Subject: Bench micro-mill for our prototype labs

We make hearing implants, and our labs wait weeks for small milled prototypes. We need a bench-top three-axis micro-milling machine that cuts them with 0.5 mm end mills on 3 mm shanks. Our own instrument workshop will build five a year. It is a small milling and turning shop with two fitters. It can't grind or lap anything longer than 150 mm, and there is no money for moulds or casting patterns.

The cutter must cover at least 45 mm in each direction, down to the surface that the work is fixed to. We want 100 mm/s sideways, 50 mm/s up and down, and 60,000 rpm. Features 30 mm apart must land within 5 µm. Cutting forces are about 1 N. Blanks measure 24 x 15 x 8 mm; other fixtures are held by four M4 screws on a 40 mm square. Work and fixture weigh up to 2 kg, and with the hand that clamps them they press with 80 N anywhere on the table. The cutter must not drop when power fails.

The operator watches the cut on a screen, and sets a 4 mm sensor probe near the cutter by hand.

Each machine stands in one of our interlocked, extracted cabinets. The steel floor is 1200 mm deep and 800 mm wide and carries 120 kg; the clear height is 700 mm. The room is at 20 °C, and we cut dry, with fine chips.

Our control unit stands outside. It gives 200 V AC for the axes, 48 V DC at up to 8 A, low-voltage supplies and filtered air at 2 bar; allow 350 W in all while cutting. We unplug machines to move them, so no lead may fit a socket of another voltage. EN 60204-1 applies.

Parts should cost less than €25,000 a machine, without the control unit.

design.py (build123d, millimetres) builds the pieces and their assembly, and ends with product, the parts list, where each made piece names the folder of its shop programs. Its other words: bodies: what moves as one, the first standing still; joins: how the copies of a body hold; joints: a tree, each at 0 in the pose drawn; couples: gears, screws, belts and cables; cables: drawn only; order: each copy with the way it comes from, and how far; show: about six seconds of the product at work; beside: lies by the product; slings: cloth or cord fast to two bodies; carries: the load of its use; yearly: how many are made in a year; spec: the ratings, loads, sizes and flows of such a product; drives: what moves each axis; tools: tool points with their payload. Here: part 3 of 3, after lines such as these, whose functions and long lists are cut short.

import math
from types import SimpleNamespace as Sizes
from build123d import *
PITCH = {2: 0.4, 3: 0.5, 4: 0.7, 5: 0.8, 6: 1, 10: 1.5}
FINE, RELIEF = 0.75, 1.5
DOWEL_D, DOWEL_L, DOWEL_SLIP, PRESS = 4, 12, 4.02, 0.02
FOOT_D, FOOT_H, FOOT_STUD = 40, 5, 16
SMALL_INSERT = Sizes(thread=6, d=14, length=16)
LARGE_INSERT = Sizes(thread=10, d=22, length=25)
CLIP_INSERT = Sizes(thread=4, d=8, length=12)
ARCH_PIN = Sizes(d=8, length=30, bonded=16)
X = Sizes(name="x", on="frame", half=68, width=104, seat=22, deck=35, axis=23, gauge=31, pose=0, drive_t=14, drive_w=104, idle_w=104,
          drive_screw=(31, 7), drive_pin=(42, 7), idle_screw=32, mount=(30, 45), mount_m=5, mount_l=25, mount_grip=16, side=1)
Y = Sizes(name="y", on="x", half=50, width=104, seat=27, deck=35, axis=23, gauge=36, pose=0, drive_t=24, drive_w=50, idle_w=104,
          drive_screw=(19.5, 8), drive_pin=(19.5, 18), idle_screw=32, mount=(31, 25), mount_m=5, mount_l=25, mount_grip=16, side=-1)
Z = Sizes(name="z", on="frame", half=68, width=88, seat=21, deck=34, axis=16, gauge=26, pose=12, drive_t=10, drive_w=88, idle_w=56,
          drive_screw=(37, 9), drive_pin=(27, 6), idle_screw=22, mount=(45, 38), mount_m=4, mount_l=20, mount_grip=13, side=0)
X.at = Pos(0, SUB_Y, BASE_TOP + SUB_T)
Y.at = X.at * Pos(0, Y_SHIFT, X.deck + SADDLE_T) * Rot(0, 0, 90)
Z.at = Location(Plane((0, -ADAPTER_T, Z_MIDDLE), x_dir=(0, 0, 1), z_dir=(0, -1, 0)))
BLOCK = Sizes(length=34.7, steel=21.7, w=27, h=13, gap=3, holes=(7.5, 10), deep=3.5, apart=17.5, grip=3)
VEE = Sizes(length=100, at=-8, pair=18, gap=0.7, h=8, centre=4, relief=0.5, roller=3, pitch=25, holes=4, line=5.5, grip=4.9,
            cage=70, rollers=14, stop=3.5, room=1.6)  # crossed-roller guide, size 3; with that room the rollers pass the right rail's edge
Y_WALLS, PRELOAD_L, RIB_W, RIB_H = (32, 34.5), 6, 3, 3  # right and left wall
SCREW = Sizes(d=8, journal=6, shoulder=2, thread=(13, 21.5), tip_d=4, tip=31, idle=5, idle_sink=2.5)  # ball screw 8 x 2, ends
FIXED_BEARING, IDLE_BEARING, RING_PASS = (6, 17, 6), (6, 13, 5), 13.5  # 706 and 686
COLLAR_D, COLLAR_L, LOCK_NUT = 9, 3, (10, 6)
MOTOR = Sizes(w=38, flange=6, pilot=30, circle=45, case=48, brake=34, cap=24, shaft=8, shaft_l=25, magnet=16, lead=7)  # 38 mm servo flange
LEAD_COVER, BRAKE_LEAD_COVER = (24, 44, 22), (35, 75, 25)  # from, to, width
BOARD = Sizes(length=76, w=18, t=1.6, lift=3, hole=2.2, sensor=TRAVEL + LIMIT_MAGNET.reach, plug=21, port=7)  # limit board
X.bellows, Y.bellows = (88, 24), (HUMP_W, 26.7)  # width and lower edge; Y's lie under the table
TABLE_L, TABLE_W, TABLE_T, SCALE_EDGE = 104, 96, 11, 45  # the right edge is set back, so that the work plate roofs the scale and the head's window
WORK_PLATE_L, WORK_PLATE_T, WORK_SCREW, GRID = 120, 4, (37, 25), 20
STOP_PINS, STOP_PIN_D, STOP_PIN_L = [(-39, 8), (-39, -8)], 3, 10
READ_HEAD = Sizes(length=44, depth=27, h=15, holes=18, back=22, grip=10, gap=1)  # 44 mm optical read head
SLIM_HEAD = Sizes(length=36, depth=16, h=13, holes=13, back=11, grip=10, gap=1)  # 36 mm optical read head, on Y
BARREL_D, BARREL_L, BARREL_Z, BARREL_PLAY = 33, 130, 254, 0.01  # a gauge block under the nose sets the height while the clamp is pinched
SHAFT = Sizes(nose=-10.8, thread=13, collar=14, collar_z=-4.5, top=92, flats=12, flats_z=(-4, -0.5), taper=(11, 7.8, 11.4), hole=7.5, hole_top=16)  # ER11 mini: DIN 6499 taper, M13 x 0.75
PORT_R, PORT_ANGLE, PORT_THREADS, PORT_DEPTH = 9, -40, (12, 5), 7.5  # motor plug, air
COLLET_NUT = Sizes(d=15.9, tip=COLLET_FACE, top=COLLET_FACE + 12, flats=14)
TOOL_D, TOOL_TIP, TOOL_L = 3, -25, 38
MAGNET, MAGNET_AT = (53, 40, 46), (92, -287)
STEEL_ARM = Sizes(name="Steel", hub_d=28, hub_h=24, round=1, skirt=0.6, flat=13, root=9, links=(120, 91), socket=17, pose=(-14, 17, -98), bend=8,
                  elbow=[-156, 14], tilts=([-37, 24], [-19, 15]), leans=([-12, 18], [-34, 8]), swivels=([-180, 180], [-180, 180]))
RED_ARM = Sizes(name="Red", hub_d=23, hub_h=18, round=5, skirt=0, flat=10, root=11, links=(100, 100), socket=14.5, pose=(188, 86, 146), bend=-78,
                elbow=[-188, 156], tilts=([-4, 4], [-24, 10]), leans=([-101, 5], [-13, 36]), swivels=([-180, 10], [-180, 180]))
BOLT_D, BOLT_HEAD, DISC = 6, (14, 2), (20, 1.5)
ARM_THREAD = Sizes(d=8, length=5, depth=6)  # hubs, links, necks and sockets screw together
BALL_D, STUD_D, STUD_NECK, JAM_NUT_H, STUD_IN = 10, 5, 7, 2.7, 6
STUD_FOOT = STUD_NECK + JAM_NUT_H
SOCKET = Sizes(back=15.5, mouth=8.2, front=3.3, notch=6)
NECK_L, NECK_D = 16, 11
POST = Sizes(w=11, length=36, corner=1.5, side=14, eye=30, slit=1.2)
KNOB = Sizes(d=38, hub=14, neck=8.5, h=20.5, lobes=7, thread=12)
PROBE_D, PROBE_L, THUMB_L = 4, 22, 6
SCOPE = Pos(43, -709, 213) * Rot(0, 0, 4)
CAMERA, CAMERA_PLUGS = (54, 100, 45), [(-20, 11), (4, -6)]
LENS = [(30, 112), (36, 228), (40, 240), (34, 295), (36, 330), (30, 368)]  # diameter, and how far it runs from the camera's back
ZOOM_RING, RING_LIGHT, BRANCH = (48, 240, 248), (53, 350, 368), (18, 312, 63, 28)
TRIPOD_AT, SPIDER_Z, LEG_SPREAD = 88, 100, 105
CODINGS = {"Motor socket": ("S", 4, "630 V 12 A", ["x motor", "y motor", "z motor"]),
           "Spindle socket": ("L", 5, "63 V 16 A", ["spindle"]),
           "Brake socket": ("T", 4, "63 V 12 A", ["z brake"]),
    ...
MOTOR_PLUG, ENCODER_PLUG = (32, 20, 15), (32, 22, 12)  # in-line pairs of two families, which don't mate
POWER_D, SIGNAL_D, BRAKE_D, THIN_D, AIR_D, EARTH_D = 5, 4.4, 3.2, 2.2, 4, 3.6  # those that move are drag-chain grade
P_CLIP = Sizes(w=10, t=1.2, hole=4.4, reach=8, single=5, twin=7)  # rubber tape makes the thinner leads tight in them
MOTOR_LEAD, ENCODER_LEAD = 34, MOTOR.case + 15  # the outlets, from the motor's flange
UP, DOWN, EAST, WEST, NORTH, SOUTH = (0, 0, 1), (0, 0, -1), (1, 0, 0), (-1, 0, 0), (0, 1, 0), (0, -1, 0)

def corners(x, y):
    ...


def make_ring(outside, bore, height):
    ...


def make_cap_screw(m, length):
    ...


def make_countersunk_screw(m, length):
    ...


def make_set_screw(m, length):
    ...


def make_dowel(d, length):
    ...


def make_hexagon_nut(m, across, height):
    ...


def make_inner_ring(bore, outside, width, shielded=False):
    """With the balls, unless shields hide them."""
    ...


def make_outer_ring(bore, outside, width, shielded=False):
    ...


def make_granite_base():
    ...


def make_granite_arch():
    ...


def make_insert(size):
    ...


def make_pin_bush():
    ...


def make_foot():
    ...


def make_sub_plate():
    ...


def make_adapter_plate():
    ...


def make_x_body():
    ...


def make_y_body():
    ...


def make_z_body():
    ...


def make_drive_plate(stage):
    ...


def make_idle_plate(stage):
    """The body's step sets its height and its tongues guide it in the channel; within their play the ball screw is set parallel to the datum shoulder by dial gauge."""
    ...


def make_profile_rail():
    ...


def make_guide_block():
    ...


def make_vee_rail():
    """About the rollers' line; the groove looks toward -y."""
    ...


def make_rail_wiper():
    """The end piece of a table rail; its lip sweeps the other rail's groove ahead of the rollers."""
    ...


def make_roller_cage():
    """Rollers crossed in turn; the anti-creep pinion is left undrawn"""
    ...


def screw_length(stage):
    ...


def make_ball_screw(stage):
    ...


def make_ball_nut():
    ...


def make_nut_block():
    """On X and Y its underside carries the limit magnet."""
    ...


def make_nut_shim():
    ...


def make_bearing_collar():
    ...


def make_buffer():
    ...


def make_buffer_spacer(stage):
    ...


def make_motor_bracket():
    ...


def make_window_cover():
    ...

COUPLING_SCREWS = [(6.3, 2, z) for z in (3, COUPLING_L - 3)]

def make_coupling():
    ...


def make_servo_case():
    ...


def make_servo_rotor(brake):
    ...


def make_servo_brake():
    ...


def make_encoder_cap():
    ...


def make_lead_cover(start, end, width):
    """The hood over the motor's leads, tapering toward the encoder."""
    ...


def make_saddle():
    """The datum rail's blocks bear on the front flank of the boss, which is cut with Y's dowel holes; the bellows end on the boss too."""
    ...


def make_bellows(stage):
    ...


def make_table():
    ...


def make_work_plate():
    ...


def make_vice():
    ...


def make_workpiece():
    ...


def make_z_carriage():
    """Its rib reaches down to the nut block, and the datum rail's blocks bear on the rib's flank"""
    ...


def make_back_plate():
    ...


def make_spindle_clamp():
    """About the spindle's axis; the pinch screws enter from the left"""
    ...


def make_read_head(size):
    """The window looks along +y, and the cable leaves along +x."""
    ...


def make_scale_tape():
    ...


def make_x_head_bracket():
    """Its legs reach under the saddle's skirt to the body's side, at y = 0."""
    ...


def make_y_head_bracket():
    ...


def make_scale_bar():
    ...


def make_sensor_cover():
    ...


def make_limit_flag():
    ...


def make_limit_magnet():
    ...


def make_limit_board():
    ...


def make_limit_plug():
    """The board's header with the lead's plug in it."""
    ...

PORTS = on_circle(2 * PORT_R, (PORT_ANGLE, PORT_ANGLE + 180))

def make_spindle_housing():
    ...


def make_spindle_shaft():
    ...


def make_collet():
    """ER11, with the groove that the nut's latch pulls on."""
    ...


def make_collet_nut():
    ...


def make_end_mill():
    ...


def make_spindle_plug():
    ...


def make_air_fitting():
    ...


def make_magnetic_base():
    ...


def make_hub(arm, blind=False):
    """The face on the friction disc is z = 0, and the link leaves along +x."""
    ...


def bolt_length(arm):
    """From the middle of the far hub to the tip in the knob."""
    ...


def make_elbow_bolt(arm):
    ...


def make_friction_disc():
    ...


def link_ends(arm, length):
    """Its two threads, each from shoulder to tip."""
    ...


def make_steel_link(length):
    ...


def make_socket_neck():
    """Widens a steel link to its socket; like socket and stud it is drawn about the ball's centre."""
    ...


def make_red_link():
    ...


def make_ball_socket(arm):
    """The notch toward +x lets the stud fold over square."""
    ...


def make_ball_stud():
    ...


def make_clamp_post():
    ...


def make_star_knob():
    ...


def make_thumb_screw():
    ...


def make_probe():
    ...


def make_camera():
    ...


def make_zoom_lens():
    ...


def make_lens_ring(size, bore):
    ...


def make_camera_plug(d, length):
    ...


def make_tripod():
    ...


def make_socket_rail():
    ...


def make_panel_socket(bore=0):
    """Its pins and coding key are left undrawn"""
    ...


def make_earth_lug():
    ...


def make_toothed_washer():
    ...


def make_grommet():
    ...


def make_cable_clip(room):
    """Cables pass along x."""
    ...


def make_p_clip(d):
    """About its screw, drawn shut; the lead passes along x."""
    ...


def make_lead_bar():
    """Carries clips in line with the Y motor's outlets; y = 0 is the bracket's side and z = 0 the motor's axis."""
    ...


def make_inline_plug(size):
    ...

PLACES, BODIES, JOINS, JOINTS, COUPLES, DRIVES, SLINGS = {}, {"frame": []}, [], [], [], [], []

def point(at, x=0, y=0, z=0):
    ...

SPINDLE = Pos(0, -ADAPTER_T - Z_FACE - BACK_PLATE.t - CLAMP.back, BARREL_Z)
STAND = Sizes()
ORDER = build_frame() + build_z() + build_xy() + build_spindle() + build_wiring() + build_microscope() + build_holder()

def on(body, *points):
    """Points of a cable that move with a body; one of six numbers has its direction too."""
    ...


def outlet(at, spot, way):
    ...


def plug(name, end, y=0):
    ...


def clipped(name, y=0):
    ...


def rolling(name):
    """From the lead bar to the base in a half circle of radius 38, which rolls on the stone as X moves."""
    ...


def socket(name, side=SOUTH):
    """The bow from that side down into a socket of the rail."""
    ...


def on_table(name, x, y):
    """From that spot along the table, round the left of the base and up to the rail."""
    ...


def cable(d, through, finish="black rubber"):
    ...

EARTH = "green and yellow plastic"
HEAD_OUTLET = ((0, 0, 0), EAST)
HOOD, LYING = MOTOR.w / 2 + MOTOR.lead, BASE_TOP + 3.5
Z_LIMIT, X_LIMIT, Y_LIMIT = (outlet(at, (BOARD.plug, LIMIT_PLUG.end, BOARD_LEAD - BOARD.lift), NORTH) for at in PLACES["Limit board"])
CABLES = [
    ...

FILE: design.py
    cable(POWER_D, on("frame", outlet(Z.motor, (0, HOOD, 48), (0, 1, -2)), (12, -55, 503), (36, -40, 486), (52, 10, 478), (62, 52, 458), plug("z motor", -1))),
    cable(POWER_D, on("frame", plug("z motor", 1), (172, 72, 446), (208, 98, 380), (248, 104, 259), (278, 106, 170), (266, 110, 120), *socket("z motor"))),
    cable(BRAKE_D, on("frame", outlet(Z.motor, (-6, HOOD, 50), (0, 1, -2)), (20, -54, 504), (44, -30, 488), (64, 30, 470), plug("z motor", -1, -5))),
    cable(BRAKE_D, on("frame", plug("z motor", 1, 5), (160, 80, 448), (186, 104, 410), (222, 112, 300), (226, 116, 180), (212, 114, 118), *socket("z brake"))),
    cable(SIGNAL_D, on("frame", outlet(Z.motor, (0, HOOD, ENCODER_LEAD + MOTOR.brake), (0, 1, -1)), (5, -63, 547), (17, -63, 517), (35, -62, 491), (65, -45, 460),
                       (92, -2, 449), plug("z encoder", -1))),
    cable(SIGNAL_D, on("frame", plug("z encoder", 1), (196, 38, 430), (220, 88, 380), (254, 96, 262), (293, 100, 160), (284, 112, 114), *socket("z encoder"))),
    cable(SIGNAL_D, on("z", outlet(Z.head, *HEAD_OUTLET))
          + on("frame", (80, -26, 234, 2, 1, 0), *clipped("opening"), (130, 62, 256), (150, 104, 248), (225, 128, 210), (262, 118, 155), (244, 112, 114), *socket("z head"))),
    cable(THIN_D, on("frame", Z_LIMIT, (-46, -21.5, 337, *UP), (-47.5, -23, 422, *UP), (-40, 2, 448), *clipped("crown", -6), (140, 26, 445),
                     (180, 56, 431), (185, 84, 416), (187, 102, 370), (190, 106, 150), *socket("z limit"))),
    cable(POWER_D, on("z", outlet(SPINDLE, (*PORTS[0], BARREL_L + 17), UP), (-6, -114, 433), (-44, -100, 468))
          + on("frame", (-52, -30, 476), (-34, 18, 452), *clipped("crown"), (135, 32, 447), (168, 56, 439), (173, 84, 428), (174, 102, 380), (170, 106, 150), *socket("spindle"))),
    cable(AIR_D, on("z", outlet(SPINDLE, (*PORTS[1], BARREL_L + 15), UP), (-20, -101, 432), (-54, -90, 462))
          + on("frame", (-62, -28, 474), (-42, 24, 452), *clipped("crown", 6), (130, 39, 447), (156, 58, 445), (161, 84, 438), (162, 102, 390), (152, 106, 150), *socket("air")), "clear"),
    cable(EARTH_D, on("frame", outlet(X.earth, (0, 0, 0), UP), (95, -35, 100), (58, 10, 92), (46, 55, LYING), (40, 98, LYING - 1), (8, 112, LYING - 1), (-34, 114, 91),
                      *socket("x earth", (1, -1, 0))), EARTH),
    cable(EARTH_D, on("x", outlet(Y.earth, (0, 0, 0), UP)) + rolling("y earth") + on("frame", (30, 46, LYING, *NORTH), *socket("y earth")), EARTH),
    cable(EARTH_D, on("frame", outlet(Z.earth, (0, 0, 0), UP), (-12, 62, 462), (-30, 98, 424), (-170, 90, 300), (-200, 92, 160), (-150, 94, 96), (-84, 112, 94),
                      *socket("z earth")), EARTH),
    cable(THIN_D, on("probe post", outlet(STAND.probe, (0, 0, PROBE_L / 2), UP), (12, -292, 409))
          + on("frame", (31, -338, 386), (48, -382, 335), (47, -385, 300), (20, -370, 255), (-22, -305, 225), (-38, -290, 222), (-36, -276, 220), (-32, -280, 195),
               (-60, -205, 140), (-110, -180, 92), (-145, -203, LYING - 1), (-180, -217, LYING - 1), (-239, -212, LYING - 1), (-278, -150, LYING - 1),
               (-278, 60, LYING - 1), (-235, 104, LYING - 1), (-170, 106, LYING - 1), (-122, 114, 91), *socket("probe")), "yellow plastic"),
    cable(SIGNAL_D, on("frame", outlet(SCOPE, (0, RING_LIGHT[1] + 9, -RING_LIGHT[0] / 2), (1, 0, -1)), (37, -350, 161), (27, -350, 138), (4, -350, 116), (-14, -350, 85),
                       (-36, -350, 30), *on_table("ring light", -90, -350))),
    cable(POWER_D, on("frame", outlet(SCOPE, (CAMERA_PLUGS[0][0], -10, CAMERA_PLUGS[0][1]), SOUTH), (25, -748, 190), (28, -752, 70), *on_table("camera", -40, -752))),
    cable(POWER_D, on("frame", outlet(SCOPE, (CAMERA_PLUGS[1][0], -30, CAMERA_PLUGS[1][1]), SOUTH), (50, -765, 175), (56, -776, 70), *on_table("video", -30, -782))),
]


def copies(piece, shape):
    return [at * shape for at in PLACES[piece]]


if __name__ == "__main__":
    assembly = Compound(children=[
        *copies("Granite base", make_granite_base()),  # Granite base
        *copies("Granite arch", make_granite_arch()),  # Granite arch
        *copies("Insert M6", make_insert(SMALL_INSERT)),  # Insert M6
        *copies("Insert M10", make_insert(LARGE_INSERT)),  # Insert M10
        *copies("Insert M4", make_insert(CLIP_INSERT)),  # Insert M4
        *copies("Pin bush", make_pin_bush()),  # Pin bush
        *copies("Foot", make_foot()),  # Foot
        *copies("Sub plate", make_sub_plate()),  # Sub plate
        *copies("Adapter plate", make_adapter_plate()),  # Adapter plate
        *copies("X body", make_x_body()),  # X body
        *copies("Y body", make_y_body()),  # Y body
        *copies("Z body", make_z_body()),  # Z body
        *copies("X drive plate", make_drive_plate(X)),  # X drive plate
        *copies("X idle plate", make_idle_plate(X)),  # X idle plate
        *copies("X ball screw", make_ball_screw(X)),  # X ball screw
        *copies("X ball nut", make_ball_nut()),  # X ball nut
        *copies("Y drive plate", make_drive_plate(Y)),  # Y drive plate
        *copies("Y idle plate", make_idle_plate(Y)),  # Y idle plate
        *copies("Y ball screw", make_ball_screw(Y)),  # Y ball screw
        *copies("Y ball nut", make_ball_nut()),  # Y ball nut
        *copies("Z drive plate", make_drive_plate(Z)),  # Z drive plate
        *copies("Z idle plate", make_idle_plate(Z)),  # Z idle plate
        *copies("Z ball screw", make_ball_screw(Z)),  # Z ball screw
        *copies("Z ball nut", make_ball_nut()),  # Z ball nut
        *copies("Profile rail", make_profile_rail()),  # Profile rail
        *copies("Guide block", make_guide_block()),  # Guide block
        *copies("Vee rail", make_vee_rail()),  # Vee rail
        *copies("Roller cage", make_roller_cage()),  # Roller cage
        *copies("Rail wiper", make_rail_wiper()),  # Rail wiper
        *copies("Nut block", make_nut_block()),  # Nut block
        *copies("Nut shim", make_nut_shim()),  # Nut shim
        *copies("Bearing collar", make_bearing_collar()),  # Bearing collar
        *copies("Motor bracket", make_motor_bracket()),  # Motor bracket
        *copies("Window cover", make_window_cover()),  # Window cover
        *copies("Z motor bracket", make_motor_bracket()),  # Z motor bracket
        *copies("Z window cover", make_window_cover()),  # Z window cover
        *copies("Coupling", make_coupling()),  # Coupling
        *copies("Short buffer", make_buffer()),  # Short buffer
        *copies("Long spacer", make_buffer_spacer(X)),  # Long spacer
        *copies("Short spacer", make_buffer_spacer(Y)),  # Short spacer
        *copies("Lock nut", make_hexagon_nut(SCREW.journal, *LOCK_NUT)),  # Lock nut
        *copies("Thrust bearing inner ring", make_inner_ring(*FIXED_BEARING)),  # Thrust bearing inner ring
        *copies("Thrust bearing outer ring", make_outer_ring(*FIXED_BEARING)),  # Thrust bearing outer ring
        *copies("Idle bearing inner ring", make_inner_ring(*IDLE_BEARING, shielded=True)),  # Idle bearing inner ring
        *copies("Idle bearing outer ring", make_outer_ring(*IDLE_BEARING, shielded=True)),  # Idle bearing outer ring
        *copies("Servo case", make_servo_case()),  # Servo case
        *copies("Servo rotor", make_servo_rotor(brake=False)),  # Servo rotor
        *copies("Servo encoder", make_encoder_cap()),  # Servo encoder
        *copies("Servo lead cover", make_lead_cover(*LEAD_COVER)),  # Servo lead cover
        *copies("Brake servo case", make_servo_case()),  # Brake servo case
        *copies("Brake servo rotor", make_servo_rotor(brake=True)),  # Brake servo rotor
        *copies("Brake servo brake", make_servo_brake()),  # Brake servo brake
        *copies("Brake servo encoder", make_encoder_cap()),  # Brake servo encoder
        *copies("Brake servo lead cover", make_lead_cover(*BRAKE_LEAD_COVER)),  # Brake servo lead cover
        *copies("Saddle", make_saddle()),  # Saddle
        *copies("Bellows", make_bellows(X)),  # Bellows
        *copies("Y bellows", make_bellows(Y)),  # Y bellows
        *copies("Table", make_table()),  # Table
        *copies("Work plate", make_work_plate()),  # Work plate
        *copies("Vice", make_vice()),  # Vice
        *copies("Workpiece", make_workpiece()),  # Workpiece
        *copies("Z carriage", make_z_carriage()),  # Z carriage
        *copies("Back plate", make_back_plate()),  # Back plate
        *copies("Spindle clamp", make_spindle_clamp()),  # Spindle clamp
        *copies("Read head", make_read_head(READ_HEAD)),  # Read head
        *copies("Slim read head", make_read_head(SLIM_HEAD)),  # Slim read head
        *copies("Scale tape", make_scale_tape()),  # Scale tape
        *copies("X head bracket", make_x_head_bracket()),  # X head bracket
        *copies("Y head bracket", make_y_head_bracket()),  # Y head bracket
        *copies("Scale bar", make_scale_bar()),  # Scale bar
        *copies("Sensor cover", make_sensor_cover()),  # Sensor cover
        *copies("Limit flag", make_limit_flag()),  # Limit flag
        *copies("Limit magnet", make_limit_magnet()),  # Limit magnet
        *copies("Limit board", make_limit_board()),  # Limit board
        *copies("Limit plug", make_limit_plug()),  # Limit plug
        *copies("Board spacer", make_ring(4, BOARD.hole, BOARD.lift)),  # Board spacer
        *copies("Spindle housing", make_spindle_housing()),  # Spindle housing
        *copies("Spindle shaft", make_spindle_shaft()),  # Spindle shaft
        *copies("Collet", make_collet()),  # Collet
        *copies("Collet nut", make_collet_nut()),  # Collet nut
        *copies("End mill", make_end_mill()),  # End mill
        *copies("Spindle plug", make_spindle_plug()),  # Spindle plug
        *copies("Air fitting", make_air_fitting()),  # Air fitting
        *copies("Magnetic base", make_magnetic_base()),  # Magnetic base
        *copies("Orange hub", make_hub(STEEL_ARM)),  # Orange hub
        *copies("Orange blind hub", make_hub(STEEL_ARM, blind=True)),  # Orange blind hub
        *copies("Red hub", make_hub(RED_ARM)),  # Red hub
        *copies("Steel elbow bolt", make_elbow_bolt(STEEL_ARM)),  # Steel elbow bolt
        *copies("Steel socket", make_ball_socket(STEEL_ARM)),  # Steel socket
        *copies("Red elbow bolt", make_elbow_bolt(RED_ARM)),  # Red elbow bolt
        *copies("Red socket", make_ball_socket(RED_ARM)),  # Red socket
        *copies("Lower link", make_steel_link(STEEL_ARM.links[0])),  # Lower link
        *copies("Upper link", make_steel_link(STEEL_ARM.links[1])),  # Upper link
        *copies("Red link", make_red_link()),  # Red link
        *copies("Socket neck", make_socket_neck()),  # Socket neck
        *copies("Friction disc", make_friction_disc()),  # Friction disc
        *copies("Ball stud", make_ball_stud()),  # Ball stud
        *copies("Clamp post", make_clamp_post()),  # Clamp post
        *copies("Star knob", make_star_knob()),  # Star knob
        *copies("Thumb screw", make_thumb_screw()),  # Thumb screw
        *copies("Probe", make_probe()),  # Probe
        *copies("Jam nut", make_hexagon_nut(STUD_D, 8, JAM_NUT_H)),  # Jam nut
        *copies("Tripod", make_tripod()),  # Tripod
        *copies("Camera", make_camera()),  # Camera
        *copies("Zoom lens", make_zoom_lens()),  # Zoom lens
        *copies("Zoom ring", make_lens_ring(ZOOM_RING, LENS[3][0])),  # Zoom ring
        *copies("Ring light", make_lens_ring(RING_LIGHT, LENS[-1][0])),  # Ring light
        *copies("Power plug", make_camera_plug(11, 10)),  # Power plug
        *copies("Video plug", make_camera_plug(13, 30)),  # Video plug
        *copies("Socket rail", make_socket_rail()),  # Socket rail
        *copies("Panel socket", make_panel_socket()),  # Panel socket
        *copies("Motor socket", make_panel_socket()),  # Motor socket
        *copies("Spindle socket", make_panel_socket()),  # Spindle socket
        *copies("Brake socket", make_panel_socket()),  # Brake socket
        *copies("Limit socket", make_panel_socket()),  # Limit socket
        *copies("Microscope socket", make_panel_socket()),  # Microscope socket
        *copies("Scale socket", make_panel_socket()),  # Scale socket
        *copies("Probe socket", make_panel_socket()),  # Probe socket
        *copies("Video socket", make_panel_socket()),  # Video socket
        *copies("Earth lug", make_earth_lug()),  # Earth lug
        *copies("Toothed washer", make_toothed_washer()),  # Toothed washer

        *copies("Grommet", make_grommet()),  # Grommet
        *copies("Cable clip", make_cable_clip(POWER_D)),  # Cable clip
        *copies("Wide cable clip", make_cable_clip(18)),  # Wide cable clip
        *copies("Inline plug", make_inline_plug(MOTOR_PLUG)),  # Inline plug
        *copies("Encoder plug", make_inline_plug(ENCODER_PLUG)),  # Encoder plug
        *copies("Lead bar", make_lead_bar()),  # Lead bar
        *copies("P-clip 5", make_p_clip(P_CLIP.single)),  # P-clip 5
        *copies("P-clip 7", make_p_clip(P_CLIP.twin)),  # P-clip 7
        *copies("Air coupling", make_panel_socket(bore=4.1)),  # Air coupling
        *copies("Screw M2x3", make_cap_screw(2, 3)),  # Screw M2x3
        *copies("Screw M2x5", make_cap_screw(2, 5)),  # Screw M2x5
        *copies("Screw M2x6", make_cap_screw(2, 6)),  # Screw M2x6
        *copies("Screw M2x8", make_cap_screw(2, 8)),  # Screw M2x8
        *copies("Screw M3x6", make_cap_screw(3, 6)),  # Screw M3x6
        *copies("Screw M3x10", make_cap_screw(3, 10)),  # Screw M3x10
        *copies("Screw M3x12", make_cap_screw(3, 12)),  # Screw M3x12
        *copies("Screw M3x16", make_cap_screw(3, 16)),  # Screw M3x16
        *copies("Screw M3x20", make_cap_screw(3, 20)),  # Screw M3x20
        *copies("Screw M4x6", make_cap_screw(4, 6)),  # Screw M4x6
        *copies("Screw M4x10", make_cap_screw(4, 10)),  # Screw M4x10
        *copies("Screw M4x12", make_cap_screw(4, 12)),  # Screw M4x12
        *copies("Screw M4x16", make_cap_screw(4, 16)),  # Screw M4x16
        *copies("Screw M4x20", make_cap_screw(4, 20)),  # Screw M4x20
        *copies("Screw M4x25", make_cap_screw(4, 25)),  # Screw M4x25
        *copies("Screw M4x35", make_cap_screw(4, 35)),  # Screw M4x35
        *copies("Screw M5x25", make_cap_screw(5, 25)),  # Screw M5x25
        *copies("Screw M6x16", make_cap_screw(6, 16)),  # Screw M6x16
        *copies("Screw M10x80", make_cap_screw(10, 80)),  # Screw M10x80
        *copies("Countersunk screw M3x10", make_countersunk_screw(3, 10)),  # Countersunk screw M3x10
        *copies("Set screw M3x6", make_set_screw(3, PRELOAD_L)),  # Set screw M3x6
        *copies("Washer M10", make_ring(20, 10.5, 2)),  # Washer M10
        *copies("Dowel 4x12", make_dowel(DOWEL_D, DOWEL_L)),  # Dowel 4x12
        *copies("Dowel 3x10", make_dowel(STOP_PIN_D, STOP_PIN_L)),  # Dowel 3x10
        *copies("Dowel 8x30", make_dowel(ARCH_PIN.d, ARCH_PIN.length)),  # Dowel 8x30
    ])


# ======== The product

def thread(male, d, pitch, start, end):
    """A thread between two points, or two heights on the piece's axis."""
    ends = [list(at) if isinstance(at, tuple) else [0, 0, at] for at in (start, end)]
    return {"male": male, "d": d, "pitch": pitch, "from": ends[0], "to": ends[1]}


def made(material, finish, *names, threads=None):
    planned = {"threads": threads} if threads else {}
    return {name: {"folder": name.lower().replace(" ", "_"), "material": material, "finish": finish, **planned} for name in names}


def bought(name, material, finish, grams, *threads):
    return {"bought": name, "material": material, "finish": finish, "grams": grams, **({"threads": list(threads)} if threads else {})}


def bearing(piece, name, grams):
    return {f"{piece} {ring} ring": bought(name, "bearing steel", "ground steel", share * grams) for ring, share in (("inner", 0.3), ("outer", 0.7))}


def arm_hub(arm, finish, grams):
    return bought(ARMS, "aluminium", finish, grams, thread(False, ARM_THREAD.d, FINE, *((x, 0, arm.hub_h / 2) for x in (arm.flat, arm.flat - ARM_THREAD.depth))))


def arm_link(arm, length, material, finish, grams):
    return bought(ARMS, material, finish, grams, *(thread(True, ARM_THREAD.d, FINE, *end) for end in link_ends(arm, length)))


def arm_thread(male, z):
    return thread(male, ARM_THREAD.d, FINE, z, z + (ARM_THREAD.length if male else ARM_THREAD.depth))


def ball_screw(stage, grams):
    axis, length = stage.name.upper(), screw_length(stage)
    name = f"ground ball screw and preloaded nut 8 x 2, thread {length} long, 1.3 kN, {axis} axis"
    return {f"{axis} ball screw": bought(name, "bearing steel", "bright steel", grams, thread(True, SCREW.journal, FINE, *SCREW.thread)),
            f"{axis} ball nut": bought(name, "bearing steel", "grey steel", 19)}


ALUMINIUM, SHEET, STAINLESS, FREE_STEEL = "aluminium 6061-T6", "aluminium 5052-H32", "stainless steel 303", "free-cutting steel 11SMnPb30"
PALE, BLACK, GRANITE = "aluminium", "#17191d anodised aluminium", "#434d52 stone"
RED, ORANGE = "#a3121c anodised aluminium", "#c8700f anodised aluminium"
SERVO = "AC servo motor 38 mm, 200 V 50 W, 0.16 N m, 3000 rpm, with encoder"
BRAKE_SERVO = SERVO + " and 24 V brake 0.29 N m"
GUIDE = "profile rail and carriages miniature 12, standard, 135 long, 2.84 kN"
ROLLER_GUIDE = "crossed roller guide 3 x 100 with anti-creep rack and wiper end pieces"
MOTOR_SPINDLE = "brushless motor spindle 33 x 130, ER11, 48 V 190 W, 0.03 N m, 60000 rpm, balanced, air-cooled, with sealed hybrid bearings"
ARMS = "single-knob articulated indicator arms with central lock, 211 and 200 long, with ball studs and posts"
CHUCK, ZOOM = "ER11 collet 3 mm with balanced mini nut", "zoom microscope lens with coaxial light port, C-mount"
VIDEO = "box camera 12 V 4 W, C-mount, with its plugs"

product = {
    "name": "Granite-arch micro-milling machine",
    "yearly": 5,
    "pieces": {
        # The stone comes sawn, cored and lapped from a surface-plate maker; its inserts are made and bonded here.
        "Granite base": bought("granite surface plate 590 x 390 x 80, grade 00, cored", "granite", GRANITE, 54700),
        "Granite arch": bought("granite machine bridge 500 x 357 x 80, grade 00, cored", "granite", GRANITE, 27600),
        **made(STAINLESS, "stainless steel", "Insert M4", "Insert M6", "Pin bush", "Bearing collar"),
        **made(STAINLESS, "stainless steel", "Insert M10", threads=[thread(False, 10, PITCH[10], 0, -LARGE_INSERT.length)]),
        **made(STAINLESS, "stainless steel", "Foot", threads=[thread(True, 10, PITCH[10], FOOT_H + RELIEF, FOOT_H + FOOT_STUD)]),
        **made(ALUMINIUM, PALE, "Sub plate", "X body", "X drive plate", "X idle plate", "Saddle", "X head bracket", "Y body", "Y drive plate", "Y idle plate",
               "Table", "Y head bracket", "Vice", "Nut block", "Adapter plate", "Z carriage", "Back plate", "Spindle clamp", "Scale bar", "Motor bracket", "Lead bar"),
        **made(ALUMINIUM, BLACK, "Z body", "Z drive plate", "Z idle plate", "Sensor cover"),
        **made(SHEET, PALE, "Window cover", "Limit flag"),
        "Z motor bracket": {"folder": "motor_bracket", "material": ALUMINIUM, "finish": BLACK},
        "Z window cover": {"folder": "window_cover", "material": SHEET, "finish": BLACK},
        **made("aluminium 6063-T6", PALE, "Socket rail"),
        **made("stainless steel 420", "ground steel", "Work plate"),
        **made("TPU", "black rubber", "Short buffer"),
        **made("FR4", "green", "Limit board"),
        **made(FREE_STEEL, "blackened steel", "Long spacer", "Short spacer"),
        **made("stainless steel 430", "ground steel", "Nut shim"),

        **{name: {"bought": f"{standard} {name.split()[-1]}", "finish": "blackened steel" if name == "Screw M2x5" else "stainless steel"} for name in PLACES
           for kind, standard in (("Screw", "ISO4762"), ("Countersunk", "ISO10642"), ("Set", "ISO4026"), ("Dowel", "ISO2338"), ("Washer", "ISO7089")) if name.split()[0] == kind},
        "Lock nut": bought("all-metal self-locking nut M6 x 0.75", "steel", "zinc steel", 2.5, thread(False, SCREW.journal, FINE, 0, LOCK_NUT[1])),
        "Board spacer": bought("nylon spacer sleeve 2.2 x 4 x 3", "PA6", "white plastic", 0.03),
        "Profile rail": bought(GUIDE, "bearing steel", "ground steel", 88),
        "Guide block": bought(GUIDE, "bearing steel", "ground steel", 34, *(thread(False, 3, PITCH[3], (x, y, BLOCK.h), (x, y, BLOCK.h - BLOCK.deep)) for x, y in corners(*BLOCK.holes))),
        "Vee rail": bought(ROLLER_GUIDE, "bearing steel", "ground steel", 40,
                           *(thread(False, 2, PITCH[2], (end * VEE.length / 2, VEE.stop, 0), (end * (VEE.length / 2 - 4), VEE.stop, 0)) for end in (-1, 1))),
        "Roller cage": bought(ROLLER_GUIDE, "bearing steel", "bright steel", 3),
        "Rail wiper": bought(ROLLER_GUIDE, "steel", "blackened steel", 1),
        **ball_screw(X, 64), **ball_screw(Y, 54), **ball_screw(Z, 64),
        **bearing("Thrust bearing", "angular contact ball bearing 706, 6 x 17 x 6, matched", 6),
        "Idle bearing inner ring": {"bought": "BEARING 686"},
        "Idle bearing outer ring": {"bought": "BEARING 686"},
        "Coupling": bought("clamping beam coupling 19 x 21, bores 4 and 8, 1 N m", "aluminium", "aluminium", 13, *(thread(False, 2, PITCH[2], (x, -0.4, z), (x, -6, z)) for x, _, z in COUPLING_SCREWS)),
        "Servo case": bought(SERVO, "aluminium", "#c9ccd1 paint", 230),
        "Servo rotor": bought(SERVO, "steel", "bright steel", 55),
        "Servo encoder": bought(SERVO, "PBT", "black plastic", 30),
        "Servo lead cover": bought(SERVO, "PBT", "#3c4246 plastic", 5),
        "Brake servo case": bought(BRAKE_SERVO, "aluminium", "#c9ccd1 paint", 230),
        "Brake servo rotor": bought(BRAKE_SERVO, "steel", "bright steel", 80),
        "Brake servo brake": bought(BRAKE_SERVO, "steel", "#c9ccd1 paint", 180),
        "Brake servo encoder": bought(BRAKE_SERVO, "PBT", "black plastic", 30),
        "Brake servo lead cover": bought(BRAKE_SERVO, "PBT", "#3c4246 plastic", 10),
        "Bellows": bought("folded way bellows 88 x 10.5, 4 to 62 long", "fabric", "#a08a4c fabric", 4),
        "Y bellows": bought("folded way bellows 40 x 8, 4 to 62 long", "fabric", "#a08a4c fabric", 2),
        "Read head": bought("optical encoder read head 0.1 um, 5 V 0.6 W", "zinc", "#8d9498 paint", 45),
        "Slim read head": bought("miniature optical encoder read head 0.1 um, 5 V 0.6 W", "aluminium", "#8d9498 paint", 14),
        "Scale tape": bought("self-adhesive gold scale tape 6 x 70, 20 um pitch", "steel", "gold", 0.7),
        "Workpiece": bought("aluminium blank 24 x 15 x 8", "aluminium", "aluminium", 8),

        "Spindle housing": bought(MOTOR_SPINDLE, "stainless steel", "stainless steel", 470,
                                  *(thread(False, m, pitch, (*port, BARREL_L), (*port, BARREL_L - 6)) for port, m, pitch in zip(PORTS, PORT_THREADS, (1, PITCH[5])))),
        "Spindle shaft": bought(MOTOR_SPINDLE, "stainless steel", "ground steel", 90, thread(True, SHAFT.thread, FINE, SHAFT.nose, SHAFT.collar_z - RELIEF)),
        "Collet": bought(CHUCK, "spring steel", "ground steel", 3),
        "Collet nut": bought(CHUCK, "steel", "bright steel", 8, thread(False, SHAFT.thread, FINE, COLLET_NUT.top, SHAFT.nose - 1)),
        "End mill": {"bought": "carbide micro end mill 0.5, shank 3", "material": "carbide", "finish": "grey steel"},
        "Spindle plug": bought("motor connector M12 x 1, L-coded, 4 poles and earth to the shell, 63 V 16 A", "brass", "nickel", 16, thread(True, PORT_THREADS[0], 1, 0, -4)),
        "Air fitting": bought("push-in fitting M5, 4 mm tube, slim, 10 bar", "brass", "nickel", 4, thread(True, 5, PITCH[5], 0, -4)),
        **{piece: bought(f"panel connector M12 x 1, {coding}-coded, {poles} pins, {rating}", "brass", "nickel", 14, thread(True, 12, 1, 0, -14))
           for piece, (coding, poles, rating, _) in CODINGS.items()},
        **{f"P-clip {d}": bought(f"moulded screw-down cable clamp, P shape, bore {d}, for M4", "PA6", "black plastic", 0.6) for d in (P_CLIP.single, P_CLIP.twin)},
        "Limit plug": bought("JST SH side-entry header with its keyed plug, 5 ways, 50 V 1 A", "PA6", "white plastic", 0.2),
        "Earth lug": bought("angled ring terminal M4, 2.5 mm2", "copper", "tin", 1.5),
        "Toothed washer": bought("self-retaining toothed lock washer M4, 8 x 0.5", "spring steel", "zinc steel", 0.1),
        "Grommet": bought("split strain-relief grommet, hole 7, lead 2.2", "rubber", "black rubber", 0.4),
        "Cable clip": bought("self-adhesive cable clip 5", "PA6", "black plastic", 0.7),
        "Wide cable clip": bought("self-adhesive flat cable clip 18 x 5", "PA6", "black plastic", 1),
        "Limit magnet": bought("disc magnet N35, 4 x 1", "magnet", "nickel", 0.1),
        "Air coupling": bought("bulkhead push-in coupling M12 x 1, 4 mm tube, 10 bar", "brass", "nickel", 14, thread(True, 12, 1, 0, -14)),
        "Inline plug": bought("keyed in-line power plug pair, 6 ways, 250 V 5 A", "PA6", "#e9e6da plastic", 10),
        "Encoder plug": bought("keyed in-line signal plug pair, 15 ways, 50 V 1 A", "PA6", "#e9e6da plastic", 9),

        "Magnetic base": bought("switchable magnetic base 53 x 40 x 46, 400 N", "steel", "#b4b8b4 paint", 680, thread(False, STUD_D, PITCH[STUD_D], MAGNET[2], MAGNET[2] - 8)),
        "Orange hub": arm_hub(STEEL_ARM, ORANGE, 40),
        "Orange blind hub": arm_hub(STEEL_ARM, ORANGE, 38),
        "Red hub": arm_hub(RED_ARM, RED, 17),
        "Red link": arm_link(RED_ARM, RED_ARM.links[0], "aluminium", RED, 33),
        "Lower link": arm_link(STEEL_ARM, STEEL_ARM.links[0], "steel", "blackened steel", 38),
        "Upper link": arm_link(STEEL_ARM, STEEL_ARM.links[1], "steel", "blackened steel", 24),
        "Socket neck": bought(ARMS, "steel", "blackened steel", 18, arm_thread(False, -SOCKET.back - NECK_L), arm_thread(True, -SOCKET.back)),
        "Steel socket": bought(ARMS, "steel", "blackened steel", 25, arm_thread(False, -SOCKET.back)),
        "Red socket": bought(ARMS, "steel", "blackened steel", 16, arm_thread(False, -SOCKET.back)),
        **{f"{arm.name} elbow bolt": bought(ARMS, "steel", "blackened steel", 12, thread(True, BOLT_D, PITCH[BOLT_D], -bolt_length(arm), KNOB.thread - bolt_length(arm)))
           for arm in (STEEL_ARM, RED_ARM)},
        "Friction disc": bought(ARMS, "phenolic laminate", "black plastic", 0.6),
        "Ball stud": bought(ARMS, "steel", "blackened steel", 6, thread(True, STUD_D, PITCH[STUD_D], STUD_NECK - 1, STUD_FOOT + STUD_IN)),
        "Jam nut": bought(ARMS, "steel", "blackened steel", 0.8, thread(False, STUD_D, PITCH[STUD_D], 0, JAM_NUT_H)),
        "Clamp post": bought(ARMS, "steel", "blackened steel", 28, thread(False, STUD_D, PITCH[STUD_D], 0, STUD_IN + 2),
                             thread(False, STUD_D, PITCH[STUD_D], (POST.w / 2, 0, POST.side), (-POST.w / 2, 0, POST.side)),
                             thread(False, 3, PITCH[3], (0, POST.w / 2, POST.eye), (0, -POST.w / 2, POST.eye))),
        "Star knob": bought(ARMS, "PA6-GF30", "black plastic", 16, thread(False, BOLT_D, PITCH[BOLT_D], 0, KNOB.thread)),
        "Thumb screw": bought("lobed thumb screw 17, M3 x 6", "PA6-GF30", "black plastic", 3, thread(True, 3, PITCH[3], 0, THUMB_L)),
        "Probe": bought("sensor probe 4 x 26 with lead", "stainless steel", "stainless steel", 2),
        "Tripod": bought("tripod with pan and tilt head, 1/4-20", "aluminium", "black paint", 800, thread(True, 6.35, 1.27, SCOPE.position.Z - CAMERA[2] / 2, SCOPE.position.Z - CAMERA[2] / 2 + 5)),
        "Camera": bought(VIDEO, "aluminium", "#eef0ec paint", 400, thread(False, 25.4, 0.794, (0, CAMERA[1], 0), (0, CAMERA[1] - 5, 0)),
                         thread(False, 6.35, 1.27, (0, TRIPOD_AT, -CAMERA[2] / 2), (0, TRIPOD_AT, 7.5 - CAMERA[2] / 2))),
        "Power plug": bought(VIDEO, "PVC", "black plastic", 4),
        "Video plug": bought(VIDEO, "brass", "nickel", 14),
        "Zoom lens": bought(ZOOM, "aluminium", "black paint", 450, thread(True, 25.4, 0.794, (0, CAMERA[1], 0), (0, CAMERA[1] - 4, 0))),
        "Zoom ring": bought(ZOOM, "aluminium", "aluminium", 20),
        "Ring light": bought("clip-on LED ring light 53 x 30, 12 V 2 W", "aluminium", "black paint", 50),
    },
    "bodies": BODIES,
    "joins": JOINS,
    "joints": JOINTS,
    "couples": COUPLES,
    "drives": DRIVES,
    "slings": SLINGS,
    "tools": [{"on": "End mill-1", "at": point(SPINDLE, z=TOOL_TIP), "payload_kg": 0},  # the cutter carries nothing
              {"on": "Work plate-1", "at": point(Y.at, z=Y.deck + TABLE_T + WORK_PLATE_T), "payload_kg": 2}],
    # The controller's cabinet is left out; its leads come into the socket rail from below, with angled plugs.
    # Supply rails, all from the cabinet, behind its main switch and 30 mA residual-current breaker:
    #   200 V AC, 6 A   through a 6 A breaker and the drive contactor; three servo drives of 1.1 A, limited to 1.7 A
    #   48 V DC, 8 A    spindle supply behind the same contactor, 10 A fuse; sensorless brushless driver of 8 A peak
    #   24 V DC, 1 A    control supply, 1 A fuse; Z brake 0.3 A, three limit boards of 0.1 A at most, air valve 0.1 A
    #   12 V DC, 1 A    microscope supply, 1 A fuse; camera 0.35 A, ring light 0.2 A
    #   5 V DC, 1 A     from the drives, current-limited; three motor encoders and three read heads of 0.12 A
    #   earth           2.5 mm2 to "main earth" on the rail, and from there to each motor bracket: "x earth", "y earth", "z earth"
    # Loads and their cables, by the names in WAYS:
    #   servo motors    U, V, W and earth from their drives: "x motor", "y motor", "z motor" (4 x 0.5 mm2)
    #   motor encoders  to the drives' encoder inputs: "x encoder", "y encoder", "z encoder"
    #   read heads      to the drives' scale inputs: "x head", "y head", "z head"
    #   limit boards    two limits and home each, to the controller's 24 V inputs: "x limit", "y limit", "z limit"
    #   Z brake         from the Z drive's brake relay, on without current: "z brake"
    #   spindle motor   three phases and earth from its driver: "spindle" (4 x 0.75 mm2); cooling air at 2 bar, which leaves round the nose: "air"
    #   probe           to its amplifier: "probe"; microscope: "camera", "video", "ring light"
    #   stop button     on the cabinet; it opens the drive contactor and lets the Z brake fall
    "cables": CABLES,
    "order": ORDER,
    "show": [
        {"move": {"z": 12.5, "x": -24, "y": -24}, "seconds": 1.2},
        {"move": {"z": 0, "x": 10, "y": -3, "spindle": 1440}, "seconds": 1},
        {"move": {"z": -15, "spindle": 2880}, "seconds": 0.7},
        {"move": {"x": -20, "spindle": 5760}, "seconds": 1.4, "steady": True},
        {"move": {"y": -5, "spindle": 6480}, "seconds": 0.3, "steady": True},
        {"move": {"x": 10, "spindle": 9360}, "seconds": 1.4, "steady": True},
        {"move": {"z": 10, "x": 22, "y": 20, "spindle": 10080}, "seconds": 1},
    ],
    "carries": [{"on": ["Work plate-1"], "newtons": 80}],  # 2 kg of work and fixture, and a hand that clamps them
    # The microscope stands free on its tripod; the magnetic base holds on the steel table with 400 N
    "beside": ["Tripod-1", "Camera-1", "Zoom lens-1", "Zoom ring-1", "Ring light-1", "Power plug-1", "Video plug-1", "Magnetic base-1"],
    "spec": {"grams": 100000, "volts": 200, "watts": 350},
}
